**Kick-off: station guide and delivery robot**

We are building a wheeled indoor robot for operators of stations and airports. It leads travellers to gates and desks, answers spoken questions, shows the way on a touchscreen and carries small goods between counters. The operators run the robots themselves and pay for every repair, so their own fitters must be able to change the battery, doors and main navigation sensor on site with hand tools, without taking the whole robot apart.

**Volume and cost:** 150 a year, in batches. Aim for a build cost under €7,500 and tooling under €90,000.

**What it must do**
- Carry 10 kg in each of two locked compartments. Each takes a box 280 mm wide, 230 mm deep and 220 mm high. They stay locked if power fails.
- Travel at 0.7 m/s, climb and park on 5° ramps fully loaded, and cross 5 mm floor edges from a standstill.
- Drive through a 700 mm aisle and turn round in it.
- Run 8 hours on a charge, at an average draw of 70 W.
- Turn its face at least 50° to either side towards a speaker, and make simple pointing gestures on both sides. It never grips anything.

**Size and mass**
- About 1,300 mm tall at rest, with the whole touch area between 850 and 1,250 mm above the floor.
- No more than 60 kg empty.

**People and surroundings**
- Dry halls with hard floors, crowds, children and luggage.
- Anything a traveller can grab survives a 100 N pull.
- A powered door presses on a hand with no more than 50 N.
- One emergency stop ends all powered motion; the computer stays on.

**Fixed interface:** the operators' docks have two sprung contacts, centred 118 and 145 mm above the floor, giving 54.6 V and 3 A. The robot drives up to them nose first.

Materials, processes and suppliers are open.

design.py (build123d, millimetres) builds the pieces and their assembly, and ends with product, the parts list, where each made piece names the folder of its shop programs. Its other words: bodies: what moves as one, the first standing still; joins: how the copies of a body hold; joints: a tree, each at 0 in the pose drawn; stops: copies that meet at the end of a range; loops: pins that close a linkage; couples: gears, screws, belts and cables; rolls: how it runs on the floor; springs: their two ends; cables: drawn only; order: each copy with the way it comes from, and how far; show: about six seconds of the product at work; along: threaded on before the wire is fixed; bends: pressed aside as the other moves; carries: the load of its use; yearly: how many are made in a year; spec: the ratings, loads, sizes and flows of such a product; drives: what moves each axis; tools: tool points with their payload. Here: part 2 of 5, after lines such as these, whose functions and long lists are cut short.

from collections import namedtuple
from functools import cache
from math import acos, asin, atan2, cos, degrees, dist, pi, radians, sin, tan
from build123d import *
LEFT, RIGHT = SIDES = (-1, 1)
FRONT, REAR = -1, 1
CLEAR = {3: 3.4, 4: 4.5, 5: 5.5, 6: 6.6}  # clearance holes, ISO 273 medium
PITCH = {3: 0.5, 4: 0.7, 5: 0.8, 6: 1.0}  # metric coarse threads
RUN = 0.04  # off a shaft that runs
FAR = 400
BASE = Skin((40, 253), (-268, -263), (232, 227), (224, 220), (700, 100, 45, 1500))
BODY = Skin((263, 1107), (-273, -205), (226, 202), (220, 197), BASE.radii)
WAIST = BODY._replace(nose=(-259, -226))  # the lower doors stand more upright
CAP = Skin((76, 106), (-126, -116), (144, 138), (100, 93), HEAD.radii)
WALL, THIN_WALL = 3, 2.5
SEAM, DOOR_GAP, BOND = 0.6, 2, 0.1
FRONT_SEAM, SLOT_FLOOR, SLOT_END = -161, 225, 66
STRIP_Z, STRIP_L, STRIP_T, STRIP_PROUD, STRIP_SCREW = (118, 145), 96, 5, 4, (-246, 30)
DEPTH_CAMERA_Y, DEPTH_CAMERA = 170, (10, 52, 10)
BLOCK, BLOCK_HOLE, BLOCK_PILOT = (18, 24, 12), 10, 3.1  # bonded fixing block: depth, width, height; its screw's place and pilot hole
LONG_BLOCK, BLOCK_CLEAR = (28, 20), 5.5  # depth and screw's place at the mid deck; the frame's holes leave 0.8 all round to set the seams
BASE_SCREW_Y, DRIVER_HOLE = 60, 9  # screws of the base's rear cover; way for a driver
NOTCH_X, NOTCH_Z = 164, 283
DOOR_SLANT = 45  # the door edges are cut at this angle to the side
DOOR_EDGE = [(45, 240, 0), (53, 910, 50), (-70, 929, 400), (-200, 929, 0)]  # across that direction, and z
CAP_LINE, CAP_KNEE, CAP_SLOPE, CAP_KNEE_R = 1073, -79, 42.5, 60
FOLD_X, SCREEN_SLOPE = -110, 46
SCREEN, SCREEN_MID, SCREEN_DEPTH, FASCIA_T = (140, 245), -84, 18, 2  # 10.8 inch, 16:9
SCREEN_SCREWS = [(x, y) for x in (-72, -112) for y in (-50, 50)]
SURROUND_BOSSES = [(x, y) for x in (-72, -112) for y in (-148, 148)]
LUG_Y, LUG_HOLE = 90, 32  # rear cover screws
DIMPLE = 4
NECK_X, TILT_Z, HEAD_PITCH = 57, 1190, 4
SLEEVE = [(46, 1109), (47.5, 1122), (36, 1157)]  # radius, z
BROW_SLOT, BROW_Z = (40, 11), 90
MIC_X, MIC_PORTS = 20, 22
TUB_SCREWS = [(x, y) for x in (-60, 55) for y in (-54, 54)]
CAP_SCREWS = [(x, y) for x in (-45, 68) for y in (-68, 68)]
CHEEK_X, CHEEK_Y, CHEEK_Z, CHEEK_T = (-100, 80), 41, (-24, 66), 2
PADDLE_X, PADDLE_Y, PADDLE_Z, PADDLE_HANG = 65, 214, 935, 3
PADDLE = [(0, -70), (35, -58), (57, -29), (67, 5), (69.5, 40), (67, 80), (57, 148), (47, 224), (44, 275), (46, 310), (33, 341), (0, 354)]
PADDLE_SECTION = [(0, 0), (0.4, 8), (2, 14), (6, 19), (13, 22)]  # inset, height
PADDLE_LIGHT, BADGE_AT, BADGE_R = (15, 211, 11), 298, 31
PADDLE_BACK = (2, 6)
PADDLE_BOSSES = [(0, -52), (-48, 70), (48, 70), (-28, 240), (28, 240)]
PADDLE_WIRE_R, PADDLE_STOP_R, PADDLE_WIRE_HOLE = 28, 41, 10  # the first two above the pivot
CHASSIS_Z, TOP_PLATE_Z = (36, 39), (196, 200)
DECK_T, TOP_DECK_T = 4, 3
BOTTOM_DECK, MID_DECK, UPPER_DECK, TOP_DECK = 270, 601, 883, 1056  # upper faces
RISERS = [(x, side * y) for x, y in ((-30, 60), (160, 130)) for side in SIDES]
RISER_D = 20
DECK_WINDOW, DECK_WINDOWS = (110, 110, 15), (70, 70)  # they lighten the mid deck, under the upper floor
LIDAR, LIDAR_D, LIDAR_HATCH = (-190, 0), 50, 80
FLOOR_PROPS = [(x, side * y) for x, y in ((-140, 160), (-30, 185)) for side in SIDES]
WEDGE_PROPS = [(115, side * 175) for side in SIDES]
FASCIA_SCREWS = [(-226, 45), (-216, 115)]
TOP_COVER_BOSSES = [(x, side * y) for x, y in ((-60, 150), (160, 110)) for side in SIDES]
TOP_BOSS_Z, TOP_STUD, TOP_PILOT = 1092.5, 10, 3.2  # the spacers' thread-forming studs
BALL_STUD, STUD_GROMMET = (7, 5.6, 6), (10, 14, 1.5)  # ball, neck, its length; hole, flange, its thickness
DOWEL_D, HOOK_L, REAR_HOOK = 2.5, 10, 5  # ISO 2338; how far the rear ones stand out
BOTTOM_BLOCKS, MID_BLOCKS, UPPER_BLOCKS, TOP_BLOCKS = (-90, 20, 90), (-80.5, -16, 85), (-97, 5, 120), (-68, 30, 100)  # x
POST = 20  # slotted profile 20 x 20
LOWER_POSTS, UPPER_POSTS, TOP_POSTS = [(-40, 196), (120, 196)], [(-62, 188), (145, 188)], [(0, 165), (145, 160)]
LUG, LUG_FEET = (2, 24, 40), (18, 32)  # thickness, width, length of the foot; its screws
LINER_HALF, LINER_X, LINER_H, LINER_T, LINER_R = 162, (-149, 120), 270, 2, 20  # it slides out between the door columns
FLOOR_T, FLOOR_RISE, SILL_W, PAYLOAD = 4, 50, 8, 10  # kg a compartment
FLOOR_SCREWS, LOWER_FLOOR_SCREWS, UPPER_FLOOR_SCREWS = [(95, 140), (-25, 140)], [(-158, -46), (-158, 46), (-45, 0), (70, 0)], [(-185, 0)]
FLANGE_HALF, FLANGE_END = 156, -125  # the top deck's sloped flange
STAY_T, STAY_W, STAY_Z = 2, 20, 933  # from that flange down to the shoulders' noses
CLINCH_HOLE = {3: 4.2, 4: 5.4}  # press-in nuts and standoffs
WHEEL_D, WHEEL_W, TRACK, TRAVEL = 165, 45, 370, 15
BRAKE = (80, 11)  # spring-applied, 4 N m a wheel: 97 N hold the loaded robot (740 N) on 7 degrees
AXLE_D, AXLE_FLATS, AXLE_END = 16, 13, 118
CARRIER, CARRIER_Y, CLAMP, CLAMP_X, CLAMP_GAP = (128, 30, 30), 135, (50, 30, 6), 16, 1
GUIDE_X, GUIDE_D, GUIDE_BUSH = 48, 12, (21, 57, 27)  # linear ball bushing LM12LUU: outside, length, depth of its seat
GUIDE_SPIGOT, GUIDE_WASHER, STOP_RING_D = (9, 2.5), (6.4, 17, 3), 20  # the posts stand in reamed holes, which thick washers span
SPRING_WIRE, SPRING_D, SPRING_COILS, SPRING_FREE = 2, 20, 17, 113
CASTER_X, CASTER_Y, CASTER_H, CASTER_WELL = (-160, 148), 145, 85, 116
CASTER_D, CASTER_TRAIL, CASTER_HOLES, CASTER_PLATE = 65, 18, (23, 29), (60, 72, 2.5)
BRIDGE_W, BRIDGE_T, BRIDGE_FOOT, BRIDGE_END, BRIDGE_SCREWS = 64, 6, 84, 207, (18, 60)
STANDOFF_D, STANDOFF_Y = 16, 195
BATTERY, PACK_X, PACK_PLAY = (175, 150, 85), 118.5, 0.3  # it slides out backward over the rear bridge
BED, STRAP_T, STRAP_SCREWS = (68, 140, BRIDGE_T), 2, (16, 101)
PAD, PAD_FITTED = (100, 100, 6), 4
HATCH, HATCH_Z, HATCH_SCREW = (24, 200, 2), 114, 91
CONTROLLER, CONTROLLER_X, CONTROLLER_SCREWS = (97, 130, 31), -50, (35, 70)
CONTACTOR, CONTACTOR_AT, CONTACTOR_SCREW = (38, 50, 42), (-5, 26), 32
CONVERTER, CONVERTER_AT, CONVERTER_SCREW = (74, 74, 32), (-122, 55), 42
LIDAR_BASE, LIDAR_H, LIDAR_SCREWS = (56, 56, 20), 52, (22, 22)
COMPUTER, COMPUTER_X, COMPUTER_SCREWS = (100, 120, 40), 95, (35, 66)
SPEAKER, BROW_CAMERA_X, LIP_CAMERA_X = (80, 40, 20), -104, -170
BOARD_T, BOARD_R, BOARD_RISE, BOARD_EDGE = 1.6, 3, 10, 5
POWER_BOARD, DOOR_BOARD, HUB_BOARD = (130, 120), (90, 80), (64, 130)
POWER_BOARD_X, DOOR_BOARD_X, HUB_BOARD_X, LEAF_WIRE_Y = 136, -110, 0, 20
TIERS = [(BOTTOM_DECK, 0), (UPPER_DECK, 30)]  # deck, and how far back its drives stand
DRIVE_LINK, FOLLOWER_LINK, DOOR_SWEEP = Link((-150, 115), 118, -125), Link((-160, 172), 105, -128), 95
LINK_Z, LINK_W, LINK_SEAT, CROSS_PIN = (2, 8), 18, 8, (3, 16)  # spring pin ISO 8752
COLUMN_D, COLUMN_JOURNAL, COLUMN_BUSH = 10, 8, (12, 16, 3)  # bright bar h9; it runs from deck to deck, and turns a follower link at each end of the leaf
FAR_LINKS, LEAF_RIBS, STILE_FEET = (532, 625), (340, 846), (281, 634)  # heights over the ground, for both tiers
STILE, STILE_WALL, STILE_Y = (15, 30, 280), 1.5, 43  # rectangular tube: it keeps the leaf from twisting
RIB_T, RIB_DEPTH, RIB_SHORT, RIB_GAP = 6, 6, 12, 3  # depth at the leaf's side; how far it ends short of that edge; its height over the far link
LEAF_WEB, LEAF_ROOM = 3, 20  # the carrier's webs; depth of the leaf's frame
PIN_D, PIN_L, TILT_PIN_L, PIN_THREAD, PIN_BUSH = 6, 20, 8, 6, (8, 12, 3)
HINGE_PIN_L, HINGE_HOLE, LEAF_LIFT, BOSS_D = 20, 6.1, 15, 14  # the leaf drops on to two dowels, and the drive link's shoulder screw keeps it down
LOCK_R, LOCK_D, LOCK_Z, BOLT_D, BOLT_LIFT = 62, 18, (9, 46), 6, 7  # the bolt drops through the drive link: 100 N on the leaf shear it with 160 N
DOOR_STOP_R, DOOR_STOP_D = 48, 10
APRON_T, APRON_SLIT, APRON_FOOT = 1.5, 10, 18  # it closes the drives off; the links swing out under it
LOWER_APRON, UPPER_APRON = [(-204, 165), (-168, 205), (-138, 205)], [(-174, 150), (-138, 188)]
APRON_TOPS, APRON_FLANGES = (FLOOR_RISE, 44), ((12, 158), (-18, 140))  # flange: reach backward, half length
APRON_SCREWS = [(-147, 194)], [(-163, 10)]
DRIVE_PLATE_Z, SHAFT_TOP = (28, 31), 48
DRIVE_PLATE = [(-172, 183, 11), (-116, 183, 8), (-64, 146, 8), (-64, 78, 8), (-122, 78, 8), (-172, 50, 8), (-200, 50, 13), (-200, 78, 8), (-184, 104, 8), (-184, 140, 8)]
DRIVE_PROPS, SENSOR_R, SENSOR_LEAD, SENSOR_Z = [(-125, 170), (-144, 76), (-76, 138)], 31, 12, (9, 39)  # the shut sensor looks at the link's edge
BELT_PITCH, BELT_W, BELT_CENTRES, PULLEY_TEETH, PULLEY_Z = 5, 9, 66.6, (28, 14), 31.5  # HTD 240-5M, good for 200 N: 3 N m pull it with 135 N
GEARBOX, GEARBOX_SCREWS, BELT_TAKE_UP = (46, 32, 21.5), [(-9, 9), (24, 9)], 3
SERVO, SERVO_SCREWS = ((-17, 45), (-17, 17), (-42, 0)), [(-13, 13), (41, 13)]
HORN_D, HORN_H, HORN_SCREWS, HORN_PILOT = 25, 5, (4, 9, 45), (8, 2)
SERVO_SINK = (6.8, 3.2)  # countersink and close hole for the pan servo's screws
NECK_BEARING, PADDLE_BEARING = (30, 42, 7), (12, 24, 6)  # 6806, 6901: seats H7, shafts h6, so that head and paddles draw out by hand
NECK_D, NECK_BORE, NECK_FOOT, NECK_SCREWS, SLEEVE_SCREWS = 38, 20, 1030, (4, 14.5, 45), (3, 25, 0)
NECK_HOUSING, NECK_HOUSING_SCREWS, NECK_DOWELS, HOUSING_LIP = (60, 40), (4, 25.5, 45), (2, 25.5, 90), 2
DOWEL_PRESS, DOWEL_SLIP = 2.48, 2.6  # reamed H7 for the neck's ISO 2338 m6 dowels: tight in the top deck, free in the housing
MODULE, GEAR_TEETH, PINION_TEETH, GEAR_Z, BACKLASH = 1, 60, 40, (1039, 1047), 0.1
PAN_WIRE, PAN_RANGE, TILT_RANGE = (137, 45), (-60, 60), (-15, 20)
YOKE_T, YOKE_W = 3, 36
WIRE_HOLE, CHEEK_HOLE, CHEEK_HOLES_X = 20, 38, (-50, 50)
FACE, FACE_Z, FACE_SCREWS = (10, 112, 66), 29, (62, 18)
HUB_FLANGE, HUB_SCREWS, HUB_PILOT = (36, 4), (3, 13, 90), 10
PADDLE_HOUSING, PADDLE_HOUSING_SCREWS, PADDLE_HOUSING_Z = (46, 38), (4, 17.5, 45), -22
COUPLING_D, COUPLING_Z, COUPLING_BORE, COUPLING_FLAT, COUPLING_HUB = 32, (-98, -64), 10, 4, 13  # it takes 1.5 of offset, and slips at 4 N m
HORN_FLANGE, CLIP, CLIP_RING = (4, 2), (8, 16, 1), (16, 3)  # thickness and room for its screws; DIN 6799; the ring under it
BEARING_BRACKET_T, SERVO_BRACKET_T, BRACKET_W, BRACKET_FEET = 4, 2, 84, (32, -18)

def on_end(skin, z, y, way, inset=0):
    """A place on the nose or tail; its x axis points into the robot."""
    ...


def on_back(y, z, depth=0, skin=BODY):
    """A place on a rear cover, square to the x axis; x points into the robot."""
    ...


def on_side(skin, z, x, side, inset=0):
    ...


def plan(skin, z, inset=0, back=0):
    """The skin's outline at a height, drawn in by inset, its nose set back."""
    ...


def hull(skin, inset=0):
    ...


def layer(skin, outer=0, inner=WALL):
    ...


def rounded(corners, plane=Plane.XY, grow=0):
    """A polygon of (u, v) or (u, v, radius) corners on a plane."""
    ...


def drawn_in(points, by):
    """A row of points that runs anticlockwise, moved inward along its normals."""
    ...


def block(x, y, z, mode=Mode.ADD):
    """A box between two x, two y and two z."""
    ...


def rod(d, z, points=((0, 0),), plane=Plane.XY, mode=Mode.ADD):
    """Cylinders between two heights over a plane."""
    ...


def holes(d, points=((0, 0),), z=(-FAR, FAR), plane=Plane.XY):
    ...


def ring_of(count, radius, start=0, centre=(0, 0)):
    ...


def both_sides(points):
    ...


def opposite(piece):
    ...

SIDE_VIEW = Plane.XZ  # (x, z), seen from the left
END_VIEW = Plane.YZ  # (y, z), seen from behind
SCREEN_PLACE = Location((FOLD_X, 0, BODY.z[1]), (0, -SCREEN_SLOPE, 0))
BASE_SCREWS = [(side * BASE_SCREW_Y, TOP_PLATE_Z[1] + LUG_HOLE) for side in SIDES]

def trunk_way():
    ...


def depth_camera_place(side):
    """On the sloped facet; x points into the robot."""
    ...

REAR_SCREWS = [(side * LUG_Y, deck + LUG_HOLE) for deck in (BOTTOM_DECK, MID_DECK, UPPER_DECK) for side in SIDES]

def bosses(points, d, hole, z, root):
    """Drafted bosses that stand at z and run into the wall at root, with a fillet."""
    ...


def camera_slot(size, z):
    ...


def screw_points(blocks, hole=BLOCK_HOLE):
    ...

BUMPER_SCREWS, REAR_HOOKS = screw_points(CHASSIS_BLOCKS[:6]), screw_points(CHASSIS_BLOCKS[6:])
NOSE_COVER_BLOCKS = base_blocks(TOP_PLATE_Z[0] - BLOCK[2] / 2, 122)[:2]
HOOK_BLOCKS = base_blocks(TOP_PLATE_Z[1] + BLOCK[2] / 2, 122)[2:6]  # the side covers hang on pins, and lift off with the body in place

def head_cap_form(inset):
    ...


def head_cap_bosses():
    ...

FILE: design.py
def make_head_cap():
    with BuildPart() as cap:
        add(head_cap_form(0))
        add(head_cap_form(THIN_WALL), mode=Mode.SUBTRACT)
        block((-FAR, FAR), (-FAR, FAR), (0, CAP.z[0] + 0.3), Mode.SUBTRACT)
        add(head_cap_bosses())
        holes(2, ring_of(4, MIC_PORTS, 45, (MIC_X, 0)))
        extrude(Pos(BROW_CAMERA_X, 0, 0) * camera_slot(BROW_SLOT, BROW_Z), -FAR, mode=Mode.SUBTRACT)
    return cap.part


def make_neck_sleeve():
    foot, top = SLEEVE[0][1], SLEEVE[-1][1]
    with BuildPart() as sleeve:
        with BuildSketch(Plane.XZ):
            with BuildLine():
                outer = [(r, z - foot) for r, z in SLEEVE]
                inner = [(r - 2, min(z, top - 3) - foot) for r, z in SLEEVE]
                ThreePointArc(*outer)
                ThreePointArc(*inner)
                Line(outer[0], inner[0])
                Polyline(outer[-1], (NECK_D / 2 + 0.25, outer[-1][1]), (NECK_D / 2 + 0.25, inner[-1][1]), inner[-1])
            make_face()
        revolve(axis=Axis.Z)
        holes(CLEAR[3], ring_of(*SLEEVE_SCREWS))
    return sleeve.part


def paddle_outline(z, inset):
    """About the pivot; the tip points to -y and the outer face to +z."""
    right = [(half, -down) for half, down in PADDLE[::-1]]
    loop = right + [(-x, y) for x, y in right[-2:0:-1]]
    with BuildSketch(Plane.XY.offset(z)) as outline:
        with BuildLine():
            Spline(*drawn_in(loop[-1:] + loop + loop[:1], inset)[1:-1], periodic=True)
        make_face()
    return outline.sketch


@cache
def paddle_form(wall):
    rows = [(-inset, z) for inset, z in [(-0.3, -6 - wall)] + PADDLE_SECTION]
    top = PADDLE_SECTION[-1][1]
    with BuildPart() as form:
        rows = drawn_in(rows, wall)
        loft([paddle_outline(min(z, top - wall), -out) for out, z in rows])
        with Locations((0, -BADGE_AT, top - wall - 1)):
            Cone(BADGE_R - wall / 2, BADGE_R - 5 - wall / 2, 3.5, align=(Align.CENTER, Align.CENTER, Align.MIN))
    return form.part


def paddle_light_slot(z, grow=0):
    start, end, width = PADDLE_LIGHT
    with BuildSketch(Plane.XY.offset(z)) as slot:
        with Locations((0, -(start + end) / 2)):
            SlotOverall(end - start + 2 * grow, width + 2 * grow, rotation=90)
    return slot.sketch


def paddle_bosses():
    return bosses([(x, -down) for x, down in PADDLE_BOSSES], 6.5, 2.3, PADDLE_BACK[1], PADDLE_SECTION[-1][1] - THIN_WALL + 0.5)


@cache
def make_paddle_shell():
    with BuildPart() as shell:
        add(paddle_form(0))
        add(paddle_form(THIN_WALL), mode=Mode.SUBTRACT)
        block((-FAR, FAR), (-FAR, FAR), (-FAR, 0), Mode.SUBTRACT)
        add(paddle_bosses())
        extrude(paddle_light_slot(10, 0.2), 20, mode=Mode.SUBTRACT)
    return shell.part


def paddle_place(side, hang=PADDLE_HANG):
    return Pos(PADDLE_X, side * PADDLE_Y, PADDLE_Z) * Rot(0, -hang, 0) * Rot(0, 0, 90 + 90 * side) * Rot(90, 0, 0)


# ======================================================================== shapes of the inner pieces


def corners_of(half, centre=(0, 0)):
    return [(centre[0] + i * half[0], centre[1] + j * half[1]) for i in SIDES for j in SIDES]


def shifted(points, x, y=0):
    return [(p[0] + x, p[1] + y) for p in points]


def bent(line, t, plane, radius=None):
    """The section of a bent sheet whose middle runs through these corners."""
    ways = [(Vector(b) - Vector(a)).normalized() for a, b in zip(line, line[1:])]
    faces = {1: [], -1: []}
    for p, a, b in zip(line, ways[:1] + ways, ways + ways[-1:]):
        mitre, turn = Vector(-a.Y - b.Y, a.X + b.X) * (t / 2 / (1 + a.dot(b))), round(a.cross(b).Z, 6)
        for way, face in faces.items():
            face.append((p[0] + way * mitre.X, p[1] + way * mitre.Y, turn and (radius or t) + t * (turn * way < 0)))
    return rounded(faces[1] + faces[-1][::-1], plane)


def turned(steps, bores=(), edge=0.5):
    """A round solid from (diameter, from, to) steps and bores along z; both ends and the mouths are chamfered."""
    with BuildPart() as solid:
        for d, *z in steps:
            rod(d, z)
        for d, *z in bores:
            holes(d, z=z)
        if edge:
            ends = solid.edges().filter_by(GeomType.CIRCLE).group_by(Axis.Z)
            chamfer([e for e in ends[0] + ends[-1] if e.radius > 3.1 or not bores], edge)
    return solid.part


def tap_ends(d, length, depth, points=((0, 0),), ends=(0, 1)):
    """Blind tapped holes in the ends of a piece that stands on z = 0; the drill goes three pitches deeper."""
    for end in ends:
        mouth = Plane.XY.offset(length).rotated((180, 0, 0)) if end else Plane.XY
        holes(d, points, (0, depth), mouth)
        holes(d - PITCH[d], points, (0, depth + 3 * PITCH[d]), mouth)


def pillar(d, length):
    with BuildPart() as post:
        add(turned([(d, 0, length)]))
        tap_ends(6, length, 15)
    return post.part


def link_end(link, radius=None, turn=0):
    return ring_of(1, radius or link.length, link.angle + turn, link.pivot)[0]


AXLE_Z = WHEEL_D / 2
CARRIER_TOP = AXLE_Z + AXLE_FLATS / 2 - CLAMP_GAP  # the clamp stands clear of it, on the axle's flat
SPRING_SEAT = CARRIER_TOP - GUIDE_BUSH[2] + GUIDE_BUSH[1]
SPRING_L = TOP_PLATE_Z[0] - SPRING_SEAT
RISER_L = BOTTOM_DECK - DECK_T - TOP_PLATE_Z[1]
BUFFER_L = TOP_PLATE_Z[0] - RISER_L - (AXLE_Z + AXLE_FLATS / 2 + CLAMP[2]) - TRAVEL
STOP_RING_L = CARRIER_TOP - CARRIER[2] - TRAVEL - CHASSIS_Z[1]
PACK_Z, PACK_FRONT, PACK_REAR = CHASSIS_Z[1] + BRIDGE_T, PACK_X - BATTERY[0] / 2, PACK_X + BATTERY[0] / 2
STRAP_Z, STRAP_FOOT, HATCH_X = PACK_Z + BATTERY[2] + PAD_FITTED, CASTER_H + BRIDGE_T, PACK_REAR + PACK_PLAY  # under the strap's top; its feet; its tabs
STRAP_FEET = corners_of(STRAP_SCREWS, (CASTER_X[1], 0))
SLOT_SPACER, WEDGE_SPACER = (z - WALL - TOP_PLATE_Z[1] for z in (SLOT_FLOOR, BASE.z[1]))
GUIDES = [(x * GUIDE_X, side * CARRIER_Y) for side in SIDES for x in SIDES]
BUMP_STOPS = both_sides([(0, CARRIER_Y)])
CASTERS = both_sides([(x, CASTER_Y) for x in CASTER_X])
STANDOFFS = both_sides([(x, STANDOFF_Y) for x in CASTER_X])
BRIDGE_FEET = [p for x in CASTER_X for p in corners_of(BRIDGE_SCREWS, (x, 0))]
CONVERTER_FEET = [p for x, y in both_sides([CONVERTER_AT]) for p in shifted(both_sides([(0, CONVERTER_SCREW)]), x, y)]
CONTACTOR_FEET = [(x + way * CONTACTOR_SCREW, y) for x, y in both_sides([CONTACTOR_AT]) for way in SIDES]
CONTROLLER_FEET = corners_of(CONTROLLER_SCREWS, (CONTROLLER_X, 0))
CAMERA_WIRES = [tuple((depth_camera_place(side) * Pos(DEPTH_CAMERA[0] + 7, 0, 0)).position)[:2] for side in SIDES]
MOTOR_AT = (DRIVE_LINK.pivot[0] + BELT_CENTRES, DRIVE_LINK.pivot[1])
MOTOR_SCREWS = [(MOTOR_AT[0] + y, MOTOR_AT[1] - x) for x, y in both_sides(GEARBOX_SCREWS)]
LINK_ENDS = [link_end(DRIVE_LINK), link_end(FOLLOWER_LINK)]
END_SENSORS = [link_end(DRIVE_LINK, SENSOR_R, turn) for turn in (SENSOR_LEAD, -DOOR_SWEEP)]
LINK_T, LOCK_AT = LINK_Z[1] - LINK_Z[0], link_end(DRIVE_LINK, LOCK_R)
LEAF_SKINS = (WAIST, BODY)
DOOR_STOP_AT = ring_of(1, (LINK_W + DOOR_STOP_D) / 2, DRIVE_LINK.angle + 90, link_end(DRIVE_LINK, DOOR_STOP_R))[0]
COLUMNS = [both_sides(shifted([FOLLOWER_LINK.pivot], back)) for _, back in TIERS]
COLUMN_Z = (BOTTOM_DECK - DECK_T, MID_DECK), (MID_DECK - DECK_T, UPPER_DECK + DRIVE_PLATE_Z[1])
FLOOR_POINTS = [both_sides(FLOOR_SCREWS) + own for own in (LOWER_FLOOR_SCREWS, UPPER_FLOOR_SCREWS)]
PAN_SERVO_X = NECK_X + MODULE * (GEAR_TEETH + PINION_TEETH) / 2
PAN_SERVO = Location((PAN_SERVO_X, 0, TOP_DECK), (180, 0, 0))  # on the top deck, its horn down
PINION_Z = [TOP_DECK - HORN_H - z for z in GEAR_Z[::-1]]  # its teeth, from the horn
COVER_SPACER = TOP_BOSS_Z - TOP_DECK - STUD_GROMMET[2]
PADDLE_SERVO_Z = COUPLING_Z[0] - sum(HORN_FLANGE) - HORN_H
CLIP_Z = PADDLE_HOUSING_Z - PADDLE_HOUSING[1] + HOUSING_LIP - CLIP_RING[1]  # the face that the clip bears on
BRACKET_POINTS = [(PADDLE_X + x * BRACKET_FEET[0], side * (PADDLE_Y + z + BRACKET_FEET[1])) for z in (PADDLE_HOUSING_Z, PADDLE_SERVO_Z) for side in SIDES for x in SIDES]
YOKE_Z, YOKE_HALF = SLEEVE[-1][1], CHEEK_Y + CHEEK_T - HORN_H
LUG_PLACES = [on_back(y, z, DIMPLE + WALL) for y, z in REAR_SCREWS] + [on_back(y, z, DIMPLE + WALL, BASE) for y, z in BASE_SCREWS]
LUG_POINTS = [[tuple((place * Pos(x, 0, 0)).position)[:2] for place in LUG_PLACES[k : k + 2] for x in LUG_FEET] for k in (0, 2, 4, 6)]


def wall_blocks(z, xs):
    return [on_side(BODY, z, x, side, WALL + 0.18) for side in SIDES for x in xs]


SKIRT_BLOCKS = wall_blocks(BOTTOM_DECK + BLOCK[2] / 2, BOTTOM_BLOCKS)
MID_DECK_BLOCKS = wall_blocks(MID_DECK - DECK_T - BLOCK[2] / 2, MID_BLOCKS)
MID_DECK_SCREWS = screw_points(MID_DECK_BLOCKS, LONG_BLOCK[1])
UPPER_DECK_BLOCKS = wall_blocks(UPPER_DECK - DECK_T - BLOCK[2] / 2, UPPER_BLOCKS)
SHOULDER_BLOCKS = wall_blocks(TOP_DECK - TOP_DECK_T - BLOCK[2] / 2, TOP_BLOCKS)
NOSE_BLOCKS = [on_end(BODY, STAY_Z + BLOCK[2] / 2, y, FRONT, WALL + 0.62) for _, y in SCREEN_SCREWS[2:]]


def board_holes(size, x=0):
    return corners_of([s / 2 - BOARD_EDGE for s in size], (x, 0))


# ======================================================================== chassis and running gear


def make_chassis():
    well = TRACK / 2 - WHEEL_W / 2 - BRAKE[1] - 2
    with BuildPart() as chassis:
        extrude(plan(BASE, CHASSIS_Z[0], 1.5), CHASSIS_Z[1] - CHASSIS_Z[0], dir=(0, 0, 1))
        with BuildSketch():
            with Locations(*both_sides([(0, well + 50)])):  # open to the side, so that a wheel draws out
                RectangleRounded(WHEEL_D, 100, 8)
        extrude(amount=FAR, mode=Mode.SUBTRACT)
        holes(CASTER_WELL, CASTERS)
        holes(GUIDE_SPIGOT[0], GUIDES)
        holes(CLEAR[6], BRIDGE_FEET)
        holes(BLOCK_CLEAR, BUMPER_SCREWS)
        holes(DOWEL_D, REAR_HOOKS)
        holes(4, CONTROLLER_FEET)
    return chassis.part


def make_battery_hatch():
    with BuildPart() as hatch:
        with BuildSketch():
            RectangleRounded(*HATCH[:2], 6)
        extrude(amount=HATCH[2])
        holes(CLEAR[4], both_sides([(0, HATCH_SCREW)]))
    return hatch.part


def make_battery_bed():
    with BuildPart() as bed:
        with BuildSketch():
            RectangleRounded(*BED[:2], 6)
        extrude(amount=BED[2])
    return bed.part


@cache
def make_caster_bridge():
    low, high = BRIDGE_T / 2, CASTER_H - CHASSIS_Z[1] + BRIDGE_T / 2
    half = [(BRIDGE_FOOT, low), (BRIDGE_FOOT, high), (BRIDGE_END, high)]
    with BuildPart() as bridge:
        extrude(bent([(-y, z) for y, z in half[::-1]] + half, BRIDGE_T, END_VIEW), BRIDGE_W / 2, both=True)
        fillet([e for e in bridge.edges().filter_by(Axis.Z) if abs(e.center().Y) > BRIDGE_END - 1], 6)
        holes(6, corners_of(BRIDGE_SCREWS) + [p for side in SIDES for p in corners_of(CASTER_HOLES, (0, side * CASTER_Y))])
        holes(CLEAR[6], both_sides([(0, STANDOFF_Y)]))
        holes(CLEAR[4], corners_of(STRAP_SCREWS))
    return bridge.part


@cache
def make_base_standoff():
    return pillar(STANDOFF_D, TOP_PLATE_Z[0] - CASTER_H - BRIDGE_T)


def guide_post_steps(d=GUIDE_D - RUN):
    spigot, reach = GUIDE_SPIGOT
    top = reach + TOP_PLATE_Z[0] - CHASSIS_Z[1]
    return [(spigot - 0.02, 0, reach), (d, reach, top), (spigot - 0.02, top, top + reach)]


@cache
def make_guide_post():
    steps = guide_post_steps()
    with BuildPart() as post:
        add(turned(steps))
        tap_ends(6, steps[-1][2], 16)
    return post.part


@cache
def make_riser():
    return pillar(RISER_D, RISER_L)


@cache
def make_wheel_carrier():
    """Its top is z = 0."""
    length, width, height = CARRIER
    with BuildPart() as carrier:
        block((-length / 2, length / 2), (-width / 2, width / 2), (-height, 0))
        block((-AXLE_D / 2 - 0.05, AXLE_D / 2 + 0.05), (-width, width), (CLAMP_GAP - AXLE_FLATS, 0), Mode.SUBTRACT)
        holes(GUIDE_BUSH[0], [(x * GUIDE_X, 0) for x in SIDES], (-GUIDE_BUSH[2], 0))
        holes(GUIDE_D + 2, [(x * GUIDE_X, 0) for x in SIDES])
        chamfer(carrier.edges().filter_by(GeomType.CIRCLE).group_by(Axis.Z)[-1], 0.5)
        tap_ends(6, 0, 15, [(x * CLAMP_X, 0) for x in SIDES], ends=[1])
    return carrier.part


@cache
def make_axle_clamp():
    with BuildPart() as clamp:
        with BuildSketch():
            RectangleRounded(*CLAMP[:2], 3)
        extrude(amount=CLAMP[2])
        holes(CLEAR[6], [(x * CLAMP_X, 0) for x in SIDES])
    return clamp.part


@cache
def make_spring():
    return turned([(SPRING_D, 0, SPRING_L)], [(SPRING_D - 2 * SPRING_WIRE, 0, SPRING_L)], 0)


def make_top_plate():
    with BuildPart() as plate:
        extrude(plan(BASE, TOP_PLATE_Z[0], WALL + 1), TOP_PLATE_Z[1] - TOP_PLATE_Z[0], dir=(0, 0, 1))
        extrude(trunk_way(), FAR, mode=Mode.SUBTRACT)
        holes(WIRE_HOLE, CAMERA_WIRES)
        holes(GUIDE_SPIGOT[0], GUIDES)
        holes(CLEAR[6], STANDOFFS + RISERS + BUMP_STOPS)
        holes(BLOCK_CLEAR, screw_points(NOSE_COVER_BLOCKS))
        holes(DOWEL_D, screw_points(HOOK_BLOCKS))
        holes(3, corners_of(LIDAR_SCREWS, LIDAR))
        holes(4, FLOOR_PROPS + WEDGE_PROPS + both_sides(FASCIA_SCREWS) + CONVERTER_FEET + CONTACTOR_FEET + LUG_POINTS[3])
    return plate.part


def make_battery_strap():
    """A hat over the pack that stands on the rear bridge, with a stop in front and two tabs for the hatch."""
    t, top, y = STRAP_T, STRAP_Z + STRAP_T / 2, BATTERY[1] / 2 + 1.5 * STRAP_T
    front, rear = PACK_FRONT - PACK_PLAY - t / 2, HATCH_X - t / 2
    hat = [(y, top), (y, STRAP_FOOT + t / 2), (STRAP_SCREWS[1] + 8, STRAP_FOOT + t / 2)]
    with BuildPart() as strap:
        extrude(bent([(-u, z) for u, z in hat[::-1]] + hat, t, END_VIEW.offset(front + 1.5 * t)), rear - front - 3 * t, dir=(1, 0, 0))
        extrude(bent([(front, top - 22), (front, top), (PACK_X, top)], t, SIDE_VIEW), 30, both=True)
        for side in SIDES:
            extrude(bent([(PACK_X, side * y), (rear, side * y), (rear, side * HATCH[1] / 2)], t, Plane.XY.offset(HATCH_Z)), HATCH[0] / 2, both=True)
        holes(CLINCH_HOLE[4], STRAP_FEET)
        holes(CLINCH_HOLE[4], [(side * HATCH_SCREW, HATCH_Z) for side in SIDES], plane=END_VIEW)
        holes(CLINCH_HOLE[3], board_holes(POWER_BOARD, POWER_BOARD_X))
    return strap.part


def fixing_block(depth, hole):
    """It is bonded in a jig that takes the cover's trimmed edges and the block's hole."""
    _, width, height = BLOCK
    with BuildPart() as fixing:
        block((0, depth), (-width / 2, width / 2), (-height / 2, height / 2))
        holes(BLOCK_PILOT, [(hole, 0)])
    return fixing.part


@cache
def make_fixing_block():
    return fixing_block(BLOCK[0], BLOCK_HOLE)


@cache
def make_long_block():
    return fixing_block(*LONG_BLOCK)


@cache
def make_charging_strip():
    with BuildPart() as strip:
        extrude(Pos(0, 0, -STRIP_Z[0]) * plan(BASE, STRIP_Z[0], -STRIP_PROUD), STRIP_T / 2, both=True)
        block((-FAR, STRIP_SCREW[0] + 8), (-STRIP_L / 2, STRIP_L / 2), (-FAR, FAR), Mode.INTERSECT)
        fillet(strip.edges().filter_by(Axis.Z), 5)
        holes(CLEAR[4], both_sides([STRIP_SCREW]))
    return strip.part


def make_contact_block():
    x, y = STRIP_SCREW
    z = (STRIP_Z[0] + STRIP_T / 2, STRIP_Z[1] - STRIP_T / 2)
    with BuildPart() as insulator:
        block((-FAR, x + 6), (-y - 6, y + 6), z)
        add(hull(BASE, WALL + BOND), mode=Mode.INTERSECT)
        block((x - 13, 0), (6 - y, y - 6), z, Mode.SUBTRACT)
        for span in ((z[0], z[0] + 9), (z[1] - 9, z[1])):
            holes(BLOCK_PILOT, both_sides([STRIP_SCREW]), span)
    return insulator.part


# ======================================================================== body frame and compartments


def deck_blank(skin, z, lugs, screws, back=6):
    with BuildPart() as deck:
        extrude(plan(skin, z, WALL + 1, back), DECK_T, dir=(0, 0, -1))
        extrude(trunk_way(), z, mode=Mode.SUBTRACT)
        holes(4, lugs, (0, z))
        holes(BLOCK_CLEAR, screws, (0, z))
    return deck.part


def door_drive_holes(tier):
    z, back = TIERS[tier]
    holes(PIN_BUSH[0], shifted(both_sides([DRIVE_LINK.pivot]), back), (0, z))
    holes(4, shifted(both_sides(DRIVE_PROPS + [DOOR_STOP_AT]), back) + both_sides(APRON_SCREWS[tier]), (0, z))
    holes(CLINCH_HOLE[3], board_holes(DOOR_BOARD, DOOR_BOARD_X + back), (0, z))


def make_bottom_deck():
    with BuildPart() as deck:
        add(deck_blank(WAIST, BOTTOM_DECK, LUG_POINTS[0], screw_points(SKIRT_BLOCKS)))
        for side in SIDES:  # clear of the notch in the skirts
            extrude(rounded([(NOTCH_X - 20, side * FAR), (NOTCH_X - 20, side * 175, 10), (FAR, side * 40), (FAR, side * FAR)]), FAR, both=True, mode=Mode.SUBTRACT)
        door_drive_holes(0)
        holes(COLUMN_BUSH[0], COLUMNS[0])
        holes(LIDAR_HATCH, [LIDAR])
        holes(CLEAR[6], RISERS + both_sides(LOWER_POSTS))
        holes(4, FLOOR_POINTS[0])
    return deck.part


def make_mid_deck():
    with BuildPart() as deck:
        add(deck_blank(BODY, MID_DECK, LUG_POINTS[1], MID_DECK_SCREWS))
        holes(CLEAR[6], both_sides(LOWER_POSTS + UPPER_POSTS), (0, MID_DECK))
        holes(COLUMN_BUSH[0], COLUMNS[0] + COLUMNS[1], (0, MID_DECK))
        holes(4, FLOOR_POINTS[1], (0, MID_DECK))
        with BuildSketch():
            with Locations(*corners_of(DECK_WINDOWS)):
                RectangleRounded(*DECK_WINDOW)
        extrude(amount=MID_DECK, mode=Mode.SUBTRACT)
    return deck.part


def make_upper_deck():
    with BuildPart() as deck:
        add(deck_blank(BODY, UPPER_DECK, LUG_POINTS[2], screw_points(UPPER_DECK_BLOCKS), LEAF_ROOM))
        door_drive_holes(1)
        holes(COLUMN_D + 3, COLUMNS[1], (0, UPPER_DECK))
        holes(DRIVER_HOLE, MID_DECK_SCREWS, (0, UPPER_DECK))
        holes(CLEAR[6], both_sides(UPPER_POSTS + TOP_POSTS), (0, UPPER_DECK))
        holes(4, BRACKET_POINTS + corners_of(COMPUTER_SCREWS, (COMPUTER_X, 0)), (0, UPPER_DECK))
        holes(CLINCH_HOLE[3], board_holes(HUB_BOARD, HUB_BOARD_X), (0, UPPER_DECK))
    return deck.part


def make_top_deck():
    t, through = TOP_DECK_T, (TOP_DECK - 5, TOP_DECK)
    end = (SCREEN_PLACE * Pos(FLANGE_END, 0, -SCREEN_DEPTH - t / 2)).position
    knee = end.X + (TOP_DECK - t / 2 - end.Z) / tan(radians(SCREEN_SLOPE))
    with BuildPart() as deck:
        extrude(plan(BODY, TOP_DECK, WALL + 1.5), t, dir=(0, 0, -1))
        extrude(rounded([(knee + 10, -FLANGE_HALF), (knee + 10, FLANGE_HALF), (CAP_KNEE - 5, 200), (FAR, 200), (FAR, -200), (CAP_KNEE - 5, -200)]), 3 * FAR, mode=Mode.INTERSECT)
        extrude(bent([(end.X, end.Z), (knee, TOP_DECK - t / 2), (0, TOP_DECK - t / 2)], t, SIDE_VIEW), FLANGE_HALF, both=True)
        holes(CLEAR[4], SCREEN_SCREWS + SURROUND_BOSSES, (-SCREEN_DEPTH - 5, 0), Plane(SCREEN_PLACE))
        holes(NECK_BEARING[1] - 4, [(NECK_X, 0)], through)
        holes(CLEAR[6], both_sides(TOP_POSTS), through)
        holes(BLOCK_CLEAR, screw_points(SHOULDER_BLOCKS), through)
        holes(STUD_GROMMET[0], TOP_COVER_BOSSES, through)
        holes(WIRE_HOLE, [PAN_WIRE], through)
        holes(CLEAR[4], ring_of(*NECK_HOUSING_SCREWS, (NECK_X, 0)), through)
        # Two dowels place the neck and four countersunk screws the servo, all drilled in one jig, which sets the gears' centres.
        holes(DOWEL_PRESS, ring_of(*NECK_DOWELS, (NECK_X, 0)), through)
        holes(HORN_D + 2, [(PAN_SERVO_X, 0)], through)
        with Locations(*[PAN_SERVO * Pos(*p, t) for p in both_sides(SERVO_SCREWS)]):
            CounterSinkHole(SERVO_SINK[1] / 2, SERVO_SINK[0] / 2, t, counter_sink_angle=90)
    return deck.part


@cache
def make_shoulder_stay():
    t, (u, _), foot = STAY_T, SCREEN_SCREWS[-1], screw_points(NOSE_BLOCKS)[0][0]
    top, knee = ((SCREEN_PLACE * Pos(u + way, 0, -SCREEN_DEPTH - TOP_DECK_T - t / 2)).position for way in (10, -13))
    with BuildPart() as stay:
        extrude(bent([(top.X, top.Z), (knee.X, knee.Z), (knee.X, STAY_Z - t / 2), (foot - 7, STAY_Z - t / 2)], t, SIDE_VIEW), STAY_W / 2, both=True)
        holes(CLEAR[4], [(u, 0)], (-SCREEN_DEPTH - 6, 0), Plane(SCREEN_PLACE))
        holes(CLEAR[5], [(foot, 0)], (STAY_Z - t, STAY_Z))
    return stay.part


def post_outline():
    h = POST / 2
    side = [(h, 1 - h), (h, -3), (h - 1.8, -3), (h - 1.8, -5.5), (h - 3.4, -5.5), (4.5, -3), (4.5, 3), (h - 3.4, 5.5), (h - 1.8, 5.5), (h - 1.8, 3), (h, 3), (h, h - 1)]
    return [(x * c - y * s, x * s + y * c) for c, s in ((1, 0), (0, 1), (-1, 0), (0, -1)) for x, y in side]


def slotted_post(length):
    with BuildPart() as post:
        extrude(rounded(post_outline()), length)
        holes(6 - PITCH[6], z=(0, length))
        tap_ends(6, length, 16)
    return post.part


@cache
def make_lower_post():
    return slotted_post(MID_DECK - DECK_T - BOTTOM_DECK)

@cache
def make_upper_post():
    return slotted_post(UPPER_DECK - DECK_T - MID_DECK)


@cache
def make_top_post():
    return slotted_post(TOP_DECK - TOP_DECK_T - UPPER_DECK)


@cache
def make_cover_lug():
    """About its nut; x points into the robot."""
    t, width, length = LUG
    with BuildPart() as lug:
        extrude(bent([(t / 2, 10), (t / 2, t / 2 - LUG_HOLE), (length, t / 2 - LUG_HOLE)], t, SIDE_VIEW), width / 2, both=True)
        holes(CLINCH_HOLE[4], plane=END_VIEW)
        holes(CLEAR[4], [(x, 0) for x in LUG_FEET])
    return lug.part


@cache
def make_liner():
    """Bent hot over a form."""
    y, back = LINER_HALF - LINER_T / 2, LINER_X[1] - LINER_T / 2
    with BuildPart() as liner:
        extrude(bent([(LINER_X[0], -y), (back, -y), (back, y), (LINER_X[0], y)], LINER_T, Plane.XY, LINER_R), LINER_H)
    return liner.part


def floor_outline(skin, z, setback, back=0, inset=0):
    y, rear = LINER_HALF + 0.4 - inset, LINER_X[1] + back + 0.4
    with BuildSketch() as outline:
        add(Pos(0, 0, -z) * plan(skin, z, WALL + 1 + inset, setback))
        add(rounded([(-FAR, -y), (rear, -y, LINER_R), (rear, y, LINER_R), (-FAR, y)]), mode=Mode.INTERSECT)
    return outline.sketch


def liner_floor(outline, z, screws):
    with BuildPart() as floor:
        extrude(Pos(0, 0, z) * outline, FLOOR_T, dir=(0, 0, 1))
        with Locations(*[(*p, z + FLOOR_T) for p in screws]):
            CounterSinkHole(CLEAR[4] / 2, 4.5, counter_sink_angle=90)
    return floor.part


def lower_floor_outline(inset=0):
    return floor_outline(WAIST, BOTTOM_DECK + FLOOR_RISE + FLOOR_T, LEAF_ROOM, inset=inset)


def make_lower_floor():
    return liner_floor(lower_floor_outline(), BOTTOM_DECK + FLOOR_RISE, FLOOR_POINTS[0])


def make_floor_sill():
    """With the liner it makes a tray of the lower floor, and keeps a spill off the drives."""
    with BuildPart() as sill:
        extrude(lower_floor_outline(), FLOOR_T, dir=(0, 0, 1))
        extrude(lower_floor_outline(SILL_W), FLOOR_T, dir=(0, 0, 1), mode=Mode.SUBTRACT)
        block((LINER_X[0], FAR), (-FAR, FAR), (0, FAR), Mode.SUBTRACT)
    return sill.part


def make_upper_floor():
    return liner_floor(floor_outline(BODY, MID_DECK + FLOOR_T, 8, TIERS[1][1]), MID_DECK, FLOOR_POINTS[1])


def apron_wall(line, tier):
    """The wall with its top flange; the deck is z = 0."""
    t, x, top, (reach, half) = APRON_T, line[0][0], APRON_TOPS[tier], APRON_FLANGES[tier]
    with BuildPart() as wall:
        extrude(bent([(u, -y) for u, y in line[::-1]] + line, t, Plane.XY.offset(APRON_SLIT)), top - 2 * t - APRON_SLIT, dir=(0, 0, 1))
        extrude(bent([(x, top / 2), (x, top - t / 2), (x + reach, top - t / 2)], t, SIDE_VIEW), half, both=True)
    return wall.part


def make_lower_apron():
    t, (end, y), (x, _) = APRON_T, LOWER_APRON[-1], APRON_SCREWS[0][0]
    with BuildPart() as apron:
        add(apron_wall(LOWER_APRON, 0))
        for side in SIDES:
            extrude(bent([(side * y, 2 * APRON_SLIT), (side * y, t / 2), (side * (y - APRON_FOOT), t / 2)], t, END_VIEW.offset(x)), end - x, both=True)
        holes(CLEAR[4], both_sides(APRON_SCREWS[0]))
    return apron.part


def make_upper_apron():
    t, x = APRON_T, UPPER_APRON[0][0]
    with BuildPart() as apron:
        add(apron_wall(UPPER_APRON, 1))
        extrude(bent([(x, 2 * APRON_SLIT), (x, t / 2), (x + APRON_FOOT, t / 2)], t, SIDE_VIEW), APRON_FOOT, both=True)
        holes(CLEAR[4], both_sides(APRON_SCREWS[1]))
    return apron.part


# ======================================================================== door drives


def door_link(link, seat, eyes):
    """It slides on to its seat, and is turned into line for the cross pin; eyes are (diameter, radius)."""
    with BuildPart() as bar:
        with BuildSketch():
            SlotCenterPoint((link.length / 2, 0), (0, 0), LINK_W)
        extrude(amount=LINK_T)
        holes(seat)
        for d, radius in eyes:
            holes(d, [(radius, 0)])
        holes(CROSS_PIN[0], [(0, LINK_T / 2)], plane=SIDE_VIEW)
    return bar.part


@cache
def make_drive_link():
    return door_link(DRIVE_LINK, LINK_SEAT, [(5, DRIVE_LINK.length), (BOLT_D + 1, LOCK_R)])


@cache
def make_follower_link():
    return door_link(FOLLOWER_LINK, COLUMN_D, [(PIN_D, FOLLOWER_LINK.length)])


def door_shaft_steps():
    shoulder = DRIVE_PLATE_Z[0] - 1.2
    return [(PIN_D - RUN, -DECK_T, 1), (LINK_SEAT - RUN, 1, LINK_Z[1]), (LINK_SEAT + 2, LINK_Z[1], shoulder), (PIN_D - RUN, shoulder, SHAFT_TOP)]


@cache
def make_door_shaft():
    with BuildPart() as shaft:
        add(turned(door_shaft_steps()))
        block((PIN_D / 2 - 0.5, PIN_D), (-PIN_D, PIN_D), (PULLEY_Z + 0.5, SHAFT_TOP), Mode.SUBTRACT)  # flat for the pulley's set screw
        holes(CROSS_PIN[0], [(0, sum(LINK_Z) / 2)], plane=SIDE_VIEW)
    return shaft.part


def column_steps(tier):
    """Its lower end is z = 0; the shoulders have 0.2 of play between the bushes' flanges."""
    length = COLUMN_Z[tier][1] - COLUMN_Z[tier][0]
    low, high = DECK_T + 1, length - (DECK_T, DRIVE_PLATE_Z[1] - DRIVE_PLATE_Z[0])[tier] - 1.2
    return [(COLUMN_JOURNAL - RUN, 0, low), (COLUMN_D, low, high), (COLUMN_JOURNAL - RUN, high, length)]


def column_pins(tier):
    return [z + LINK_T / 2 - COLUMN_Z[tier][0] for z in (TIERS[tier][0] + LINK_Z[0], FAR_LINKS[tier])]


def door_column(tier):
    with BuildPart() as column:
        add(turned(column_steps(tier)))
        holes(CROSS_PIN[0], [(0, z) for z in column_pins(tier)], plane=SIDE_VIEW)
    return column.part


@cache
def make_lower_column():
    return door_column(0)


@cache
def make_upper_column():
    return door_column(1)


@cache
def make_drive_plate():
    with BuildPart() as plate:
        extrude(rounded(DRIVE_PLATE), DRIVE_PLATE_Z[1] - DRIVE_PLATE_Z[0])
        holes(PIN_BUSH[0], [DRIVE_LINK.pivot])
        holes(COLUMN_BUSH[0], [FOLLOWER_LINK.pivot])  # the upper column ends here in a bush, and the lower one passes freely
        holes(LOCK_D + 0.4, [LOCK_AT])
        holes(8.4, END_SENSORS)
        holes(10, [MOTOR_AT])
        with BuildSketch():  # the motor slides to tighten the belt
            with Locations(*MOTOR_SCREWS):
                SlotCenterToCenter(BELT_TAKE_UP, CLEAR[3])
        extrude(amount=FAR, mode=Mode.SUBTRACT)
        holes(CLEAR[4], DRIVE_PROPS)
    return plate.part


def nose_patch(skin, outer, inner, y, z):
    with BuildPart() as patch:
        add(layer(skin, outer, inner))
        block((-FAR, 0), y, z, Mode.INTERSECT)
    return patch.part


def stile_place(tier, side):
    """The stile lies straight up the leaf; its x axis points into the robot."""
    foot, head = (on_end(LEAF_SKINS[tier], STILE_FEET[tier] + rise, side * STILE_Y, FRONT, WALL + 0.3) for rise in (0, STILE[2]))
    up = (head.position - foot.position).normalized()
    return Location(Plane(foot.position, foot.y_axis.direction.cross(up), up))


def round_stile(place, grow, z, mode=Mode.ADD):
    with Locations(place):
        block((-10, STILE[0] + grow), (-STILE[1] / 2 - grow, STILE[1] / 2 + grow), z, mode)


@cache
def make_leaf_stile():
    with BuildPart() as stile:
        with BuildSketch():
            with Locations((STILE[0] / 2, 0)):
                Rectangle(*STILE[:2])
                Rectangle(*[size - 2 * STILE_WALL for size in STILE[:2]], mode=Mode.SUBTRACT)
        extrude(amount=STILE[2])
    return stile.part


def hinge_rib_z(tier):
    return FAR_LINKS[tier] + LINK_T + RIB_GAP


def leaf_rib(tier, z, eye=None):
    """Notched over the stile, it runs round to the right leaf's outer edge; turned over, it suits the left leaf."""
    skin, top = LEAF_SKINS[tier], z + RIB_T
    stile = on_end(skin, z, STILE_Y, FRONT, WALL + 0.3)
    inside = Pos(0, 0, -top) * plan(skin, top, WALL + 2 * BOND)
    with BuildSketch() as outline:
        add(inside)
        add(Pos(0, 0, -top) * plan(skin, top, WALL + RIB_DEPTH, LEAF_ROOM - RIB_DEPTH + 1), mode=Mode.SUBTRACT)
        if eye:
            x, y = eye
            add(rounded([(x - 60, y - 70), (x + 6, y - 7, 7), (x + 6, y + 7, 7), (x - 60, y + 60)]))
            add(inside, mode=Mode.INTERSECT)
            with Locations(eye):
                Circle(HINGE_HOLE / 2, mode=Mode.SUBTRACT)
        with Locations((0, STILE_Y - STILE[1] / 2 - 5)):
            Rectangle(FAR, FAR, align=(Align.MAX, Align.MIN), mode=Mode.INTERSECT)
        with Locations(Rot(0, 0, DOOR_SLANT) * Pos(DOOR_EDGE[0][0] - RIB_SHORT, 0)):
            Rectangle(FAR, 2 * FAR, align=(Align.MAX, Align.CENTER), mode=Mode.INTERSECT)
        with Locations(Pos(0, 0, -z) * stile):
            Rectangle(2 * (STILE[0] + 0.7), STILE[1] + 0.3, mode=Mode.SUBTRACT)  # the stile leans in it
    with BuildPart() as rib:
        extrude(outline.sketch, RIB_T, dir=(0, 0, 1))
    return rib.part


@cache
def make_lower_leaf_rib():
    return leaf_rib(0, LEAF_RIBS[0])


@cache
def make_upper_leaf_rib():
    return leaf_rib(1, LEAF_RIBS[1])


@cache
def make_lower_hinge_rib():
    return leaf_rib(0, hinge_rib_z(0), LINK_ENDS[1])


@cache
def make_upper_hinge_rib():
    return leaf_rib(1, hinge_rib_z(1), shifted(LINK_ENDS, TIERS[1][1])[1])


@cache
def door_carrier(tier):
    """Of the right leaf. It grips the stile's end, and is bonded with stile and ribs in a jig that takes the leaf's edges and the pins' holes."""
    (deck, back), skin, stile = TIERS[tier], LEAF_SKINS[tier], stile_place(tier, RIGHT)
    inner, outer = pins = shifted(LINK_ENDS, back)
    foot, y = deck + LINK_Z[1], (6, outer[1] + 12)
    with BuildPart() as carrier:
        round_stile(stile, LEAF_WEB, (-FAR, FAR))
        block((-FAR, 0), y, (foot + 2, foot + 31), Mode.INTERSECT)
        extrude(rounded([(-FAR, y[0]), (inner[0] + 6, y[0], 6), (outer[0] + 6, y[1], 6), (-FAR, y[1])], Plane.XY.offset(foot + 2)), LEAF_WEB)
        add(nose_patch(skin, WALL - 1, WALL + 2.5, y, (foot + 2, foot + 31)))
        for x, at in pins:
            extrude(rounded([(x, foot + 3), (x - 60, foot + 3), (x - 60, foot + 29), (x - 14, foot + 29), (x - 7, foot + PIN_L - 1), (x, foot + PIN_L - 1)], SIDE_VIEW.offset(-at)), 2, both=True)
        rod(BOSS_D, (foot, foot + PIN_L - 0.25), pins)
        add(hull(skin, WALL + BOND), mode=Mode.INTERSECT)
        round_stile(stile, BOND, (-FAR, FAR), Mode.SUBTRACT)
        holes(PIN_D, [inner], (foot, foot + PIN_L))
        holes(HINGE_HOLE, [outer], (foot, foot + PIN_L))
    return carrier.part


def make_lower_right_carrier():
    return door_carrier(0)


def make_upper_right_carrier():
    return door_carrier(1)


def make_lower_left_carrier():
    return opposite(make_lower_right_carrier())


def make_upper_left_carrier():
    return opposite(make_upper_right_carrier())


# ======================================================================== neck, head frame and paddle drives


def housing_steps(size, bearing):
    """Two bearings and their spacer go in from z = 0, against the lip."""
    return [(size[0], 0, size[1])], [(bearing[1], 0, size[1] - HOUSING_LIP), (bearing[1] - 4, size[1] - HOUSING_LIP, size[1])]


def bearing_housing(size, bearing, screw, ring):
    with BuildPart() as housing:
        add(turned(*housing_steps(size, bearing)))
        tap_ends(screw, size[1], 2.5 * screw, ring_of(*ring), ends=[0])
    return housing.part


def spacer_steps(size, bearing):
    length = size[1] - HOUSING_LIP - 2 * bearing[2]
    return [(bearing[1] - 0.1, 0, length)], [(bearing[1] - 5, 0, length)]


def make_neck_housing():
    with BuildPart() as housing:
        add(bearing_housing(NECK_HOUSING, NECK_BEARING, 4, NECK_HOUSING_SCREWS))
        holes(DOWEL_SLIP, ring_of(*NECK_DOWELS), (0, HOOK_L - 1))
    return housing.part


def make_neck_spacer():
    return turned(*spacer_steps(NECK_HOUSING, NECK_BEARING), 0.3)


def neck_shaft_steps():
    seat, top = TOP_DECK + NECK_HOUSING[1] - HOUSING_LIP - NECK_FOOT, YOKE_Z - NECK_FOOT
    return [(NECK_BEARING[0], 0, seat), (NECK_BEARING[0] + 3, seat, seat + 4), (NECK_D, seat + 4, top)], [(NECK_BORE, 0, top)]


def make_neck_shaft():
    with BuildPart() as shaft:
        add(turned(*neck_shaft_steps()))
        block((NECK_BEARING[0] / 2 - 1, NECK_D), (-NECK_D, NECK_D), (0, GEAR_Z[0] - NECK_FOOT), Mode.SUBTRACT)  # flat for the gear's set screw
        tap_ends(4, YOKE_Z - NECK_FOOT, 12, ring_of(*NECK_SCREWS), ends=[1])
    return shaft.part


def spur(teeth):
    """Involute teeth of 20 degrees, with one centred on +x."""
    pitch, involute = MODULE * teeth / 2, lambda a: tan(a) - a
    base = pitch * cos(radians(20))
    half = lambda r: (pi * MODULE - BACKLASH * 2) / (4 * pitch) + involute(radians(20)) - involute(acos(min(base / r, 1)))
    radii = (pitch - 1.25 * MODULE, pitch, pitch + MODULE)
    flanks = [[(r * cos(a), r * sin(a)) for r in radii[::-way] for a in [2 * pi * k / teeth + way * half(r)]] for k in range(teeth) for way in (-1, 1)]
    with BuildSketch() as wheel:
        with BuildLine():
            for flank, following in zip(flanks, flanks[1:] + flanks[:1]):
                ThreePointArc(*flank)
                Line(flank[-1], following[0])
        make_face()
    return wheel.sketch


def pan_gear_steps():
    low, high, top = (z - NECK_FOOT for z in (*GEAR_Z, TOP_DECK))
    return [(NECK_BEARING[0] + 16, 0, low), (MODULE * (GEAR_TEETH + 2), low, high), (NECK_BEARING[0] + 3.6, high, top)], [(NECK_BEARING[0] + 0.02, 0, top)]


def make_pan_gear():
    steps, bores = pan_gear_steps()
    with BuildPart() as gear:
        add(turned([steps[0], (MODULE * (GEAR_TEETH - 4), *steps[1][1:]), steps[2]], bores, 0.3))
        extrude(Pos(0, 0, steps[1][1]) * spur(GEAR_TEETH), GEAR_Z[1] - GEAR_Z[0], dir=(0, 0, 1))
        holes(bores[0][0])
        holes(5, [(0, steps[0][2] / 2)], (0, FAR), END_VIEW)
    return gear.part


def horn_spigot():
    return HORN_PILOT[0] - 0.02, 0.2 - HORN_PILOT[1], 0


def pan_pinion_steps():
    return [horn_spigot(), (HORN_D, 0, PINION_Z[0]), (MODULE * (PINION_TEETH + 2), *PINION_Z)]


def make_pan_pinion():
    with BuildPart() as pinion:
        add(turned(pan_pinion_steps()[:2], edge=0))
        extrude(Pos(0, 0, PINION_Z[0]) * spur(PINION_TEETH), GEAR_Z[1] - GEAR_Z[0], dir=(0, 0, 1))
        holes(CLEAR[3], ring_of(*HORN_SCREWS))
    return pinion.part


def servo_holes(plane=Plane.XY):
    holes(HORN_D + 2, z=(-5, 5), plane=plane)
    holes(CLEAR[3], both_sides(SERVO_SCREWS), (-5, 5), plane)


def make_yoke():
    t, axis, y = YOKE_T, TILT_Z - YOKE_Z, YOKE_HALF - YOKE_T / 2
    with BuildPart() as yoke:
        extrude(bent([(-y, axis + YOKE_W / 2), (-y, t / 2), (y, t / 2), (y, axis + YOKE_W / 2)], t, END_VIEW), YOKE_W / 2, both=True)
        fillet(yoke.edges().filter_by(Axis.Y).group_by(Axis.Z)[-1], YOKE_W / 2 - 2)
        rod(2 * SLEEVE_SCREWS[1] + 11, (0, t))
        holes(NECK_BORE)
        holes(CLEAR[4], ring_of(*NECK_SCREWS))
        holes(3, ring_of(*SLEEVE_SCREWS))
        horn = ring_of(HORN_SCREWS[0], HORN_SCREWS[1], HORN_SCREWS[2], (0, axis))
        holes(CLEAR[3], horn, (0, FAR), SIDE_VIEW)
        holes(6, horn, (-FAR, 0), SIDE_VIEW)  # way for the driver
        holes(5, [(0, axis)], (-FAR, 0), SIDE_VIEW)
    return yoke.part


def cheek(side):
    """A side of the head's frame, with flanges for shell, cap and face display."""
    t, y, (x0, x1), (z0, z1) = CHEEK_T, CHEEK_Y + CHEEK_T / 2, CHEEK_X, CHEEK_Z
    channel = [(TUB_SCREWS[-1][1] + 7, z0 + t / 2), (y, z0 + t / 2), (y, z1 - t / 2), (CAP_SCREWS[-1][1] + 7, z1 - t / 2)]
    nose = [(x0 + 30, y), (x0 + t / 2, y), (x0 + t / 2, FACE_SCREWS[0] + 7)]
    with BuildPart() as frame:
        extrude(bent([(side * u, z) for u, z in channel], t, END_VIEW.offset(x0 + 20)), x1 - x0 - 20, dir=(1, 0, 0))
        extrude(bent([(x, side * u) for x, u in nose], t, Plane.XY.offset(FACE_Z)), FACE_SCREWS[1] + 8, both=True)
        holes(CLINCH_HOLE[3], [p for p in TUB_SCREWS if p[1] * side > 0], (z0, z0 + t))
        holes(CLEAR[3], [p for p in CAP_SCREWS if p[1] * side > 0], (z1 - t, z1))
        holes(CLINCH_HOLE[3], corners_of(FACE_SCREWS, (0, FACE_Z)), (x0, x0 + t), END_VIEW)
        holes(CHEEK_HOLE, [(x, (z0 + z1) / 2) for x in CHEEK_HOLES_X], plane=SIDE_VIEW)
    return frame.part


TILT_SERVO = Location(Plane((0, -CHEEK_Y - CHEEK_T, 0), (0, 0, 1), (0, 1, 0)))  # in the head


def make_left_cheek():
    with BuildPart() as frame:
        add(cheek(LEFT))
        servo_holes(Plane(TILT_SERVO))
    return frame.part


def make_right_cheek():
    with BuildPart() as frame:
        add(cheek(RIGHT))
        holes(PIN_BUSH[0], plane=SIDE_VIEW)
    return frame.part


def paddle_bracket(top, t):
    """About the paddle's axis; y points up and z outward."""
    foot = UPPER_DECK - PADDLE_Z + t / 2
    with BuildPart() as bracket:
        extrude(bent([(top, t / 2), (foot, t / 2), (foot, BRACKET_FEET[1] - 10)], t, END_VIEW), BRACKET_W / 2, both=True)
        chamfer(bracket.edges().filter_by(Axis.Z).group_by(Axis.Y)[-1], 18)
        holes(CLEAR[4], [(x * BRACKET_FEET[0], BRACKET_FEET[1]) for x in SIDES], plane=SIDE_VIEW)
    return bracket.part


@cache
def make_bearing_bracket():
    with BuildPart() as bracket:
        add(paddle_bracket(PADDLE_STOP_R + 11, BEARING_BRACKET_T))
        holes(6, [(0, PADDLE_STOP_R)])
        holes(PADDLE_WIRE_HOLE, [(0, PADDLE_WIRE_R)])
        holes(PADDLE_BEARING[1] - 4)
        holes(CLEAR[3], ring_of(*PADDLE_HOUSING_SCREWS))
    return bracket.part


@cache
def make_servo_bracket():
    with BuildPart() as bracket:
        add(paddle_bracket(SERVO[0][1] + 4, SERVO_BRACKET_T))
        servo_holes(Plane.XY.rotated((0, 0, 90)))
    return bracket.part


@cache
def make_paddle_housing():
    return bearing_housing(PADDLE_HOUSING, PADDLE_BEARING, 3, PADDLE_HOUSING_SCREWS)


@cache
def make_paddle_spacer():
    return turned(*spacer_steps(PADDLE_HOUSING, PADDLE_BEARING), 0.3)


def paddle_shaft_steps():
    back = PADDLE_BACK[0]
    return [(COUPLING_BORE - RUN, COUPLING_Z[1] - COUPLING_HUB, CLIP_Z), (PADDLE_BEARING[0], CLIP_Z, PADDLE_HOUSING_Z), (PADDLE_BEARING[0] + 3, PADDLE_HOUSING_Z, back - HUB_FLANGE[1]),
            (HUB_FLANGE[0], back - HUB_FLANGE[1], back), (HUB_PILOT - 0.2, back, PADDLE_BACK[1])]


def clip_groove():
    return CLIP[0], CLIP_Z - CLIP[2] - 0.1, CLIP_Z


@cache
def make_paddle_shaft():
    root, *groove = clip_groove()
    with BuildPart() as shaft:
        add(turned(paddle_shaft_steps()))
        holes(FAR, z=groove)
        rod(root, groove)
        block((-FAR, FAR), (COUPLING_FLAT, FAR), (-FAR, COUPLING_Z[1]), Mode.SUBTRACT)  # flat for the coupling's D-bore
        holes(4, ring_of(*HUB_SCREWS))
    return shaft.part


def horn_shaft_steps():
    return [horn_spigot(), (HORN_D, 0, HORN_FLANGE[0]), (COUPLING_BORE - RUN, HORN_FLANGE[0], sum(HORN_FLANGE) + COUPLING_HUB)]


@cache
def make_horn_shaft():
    with BuildPart() as shaft:
        add(turned(horn_shaft_steps(), edge=0.3))
        block((-FAR, FAR), (COUPLING_FLAT, FAR), (sum(HORN_FLANGE), FAR), Mode.SUBTRACT)  # flat for the coupling's D-bore
        holes(CLEAR[3], ring_of(*HORN_SCREWS))
    return shaft.part
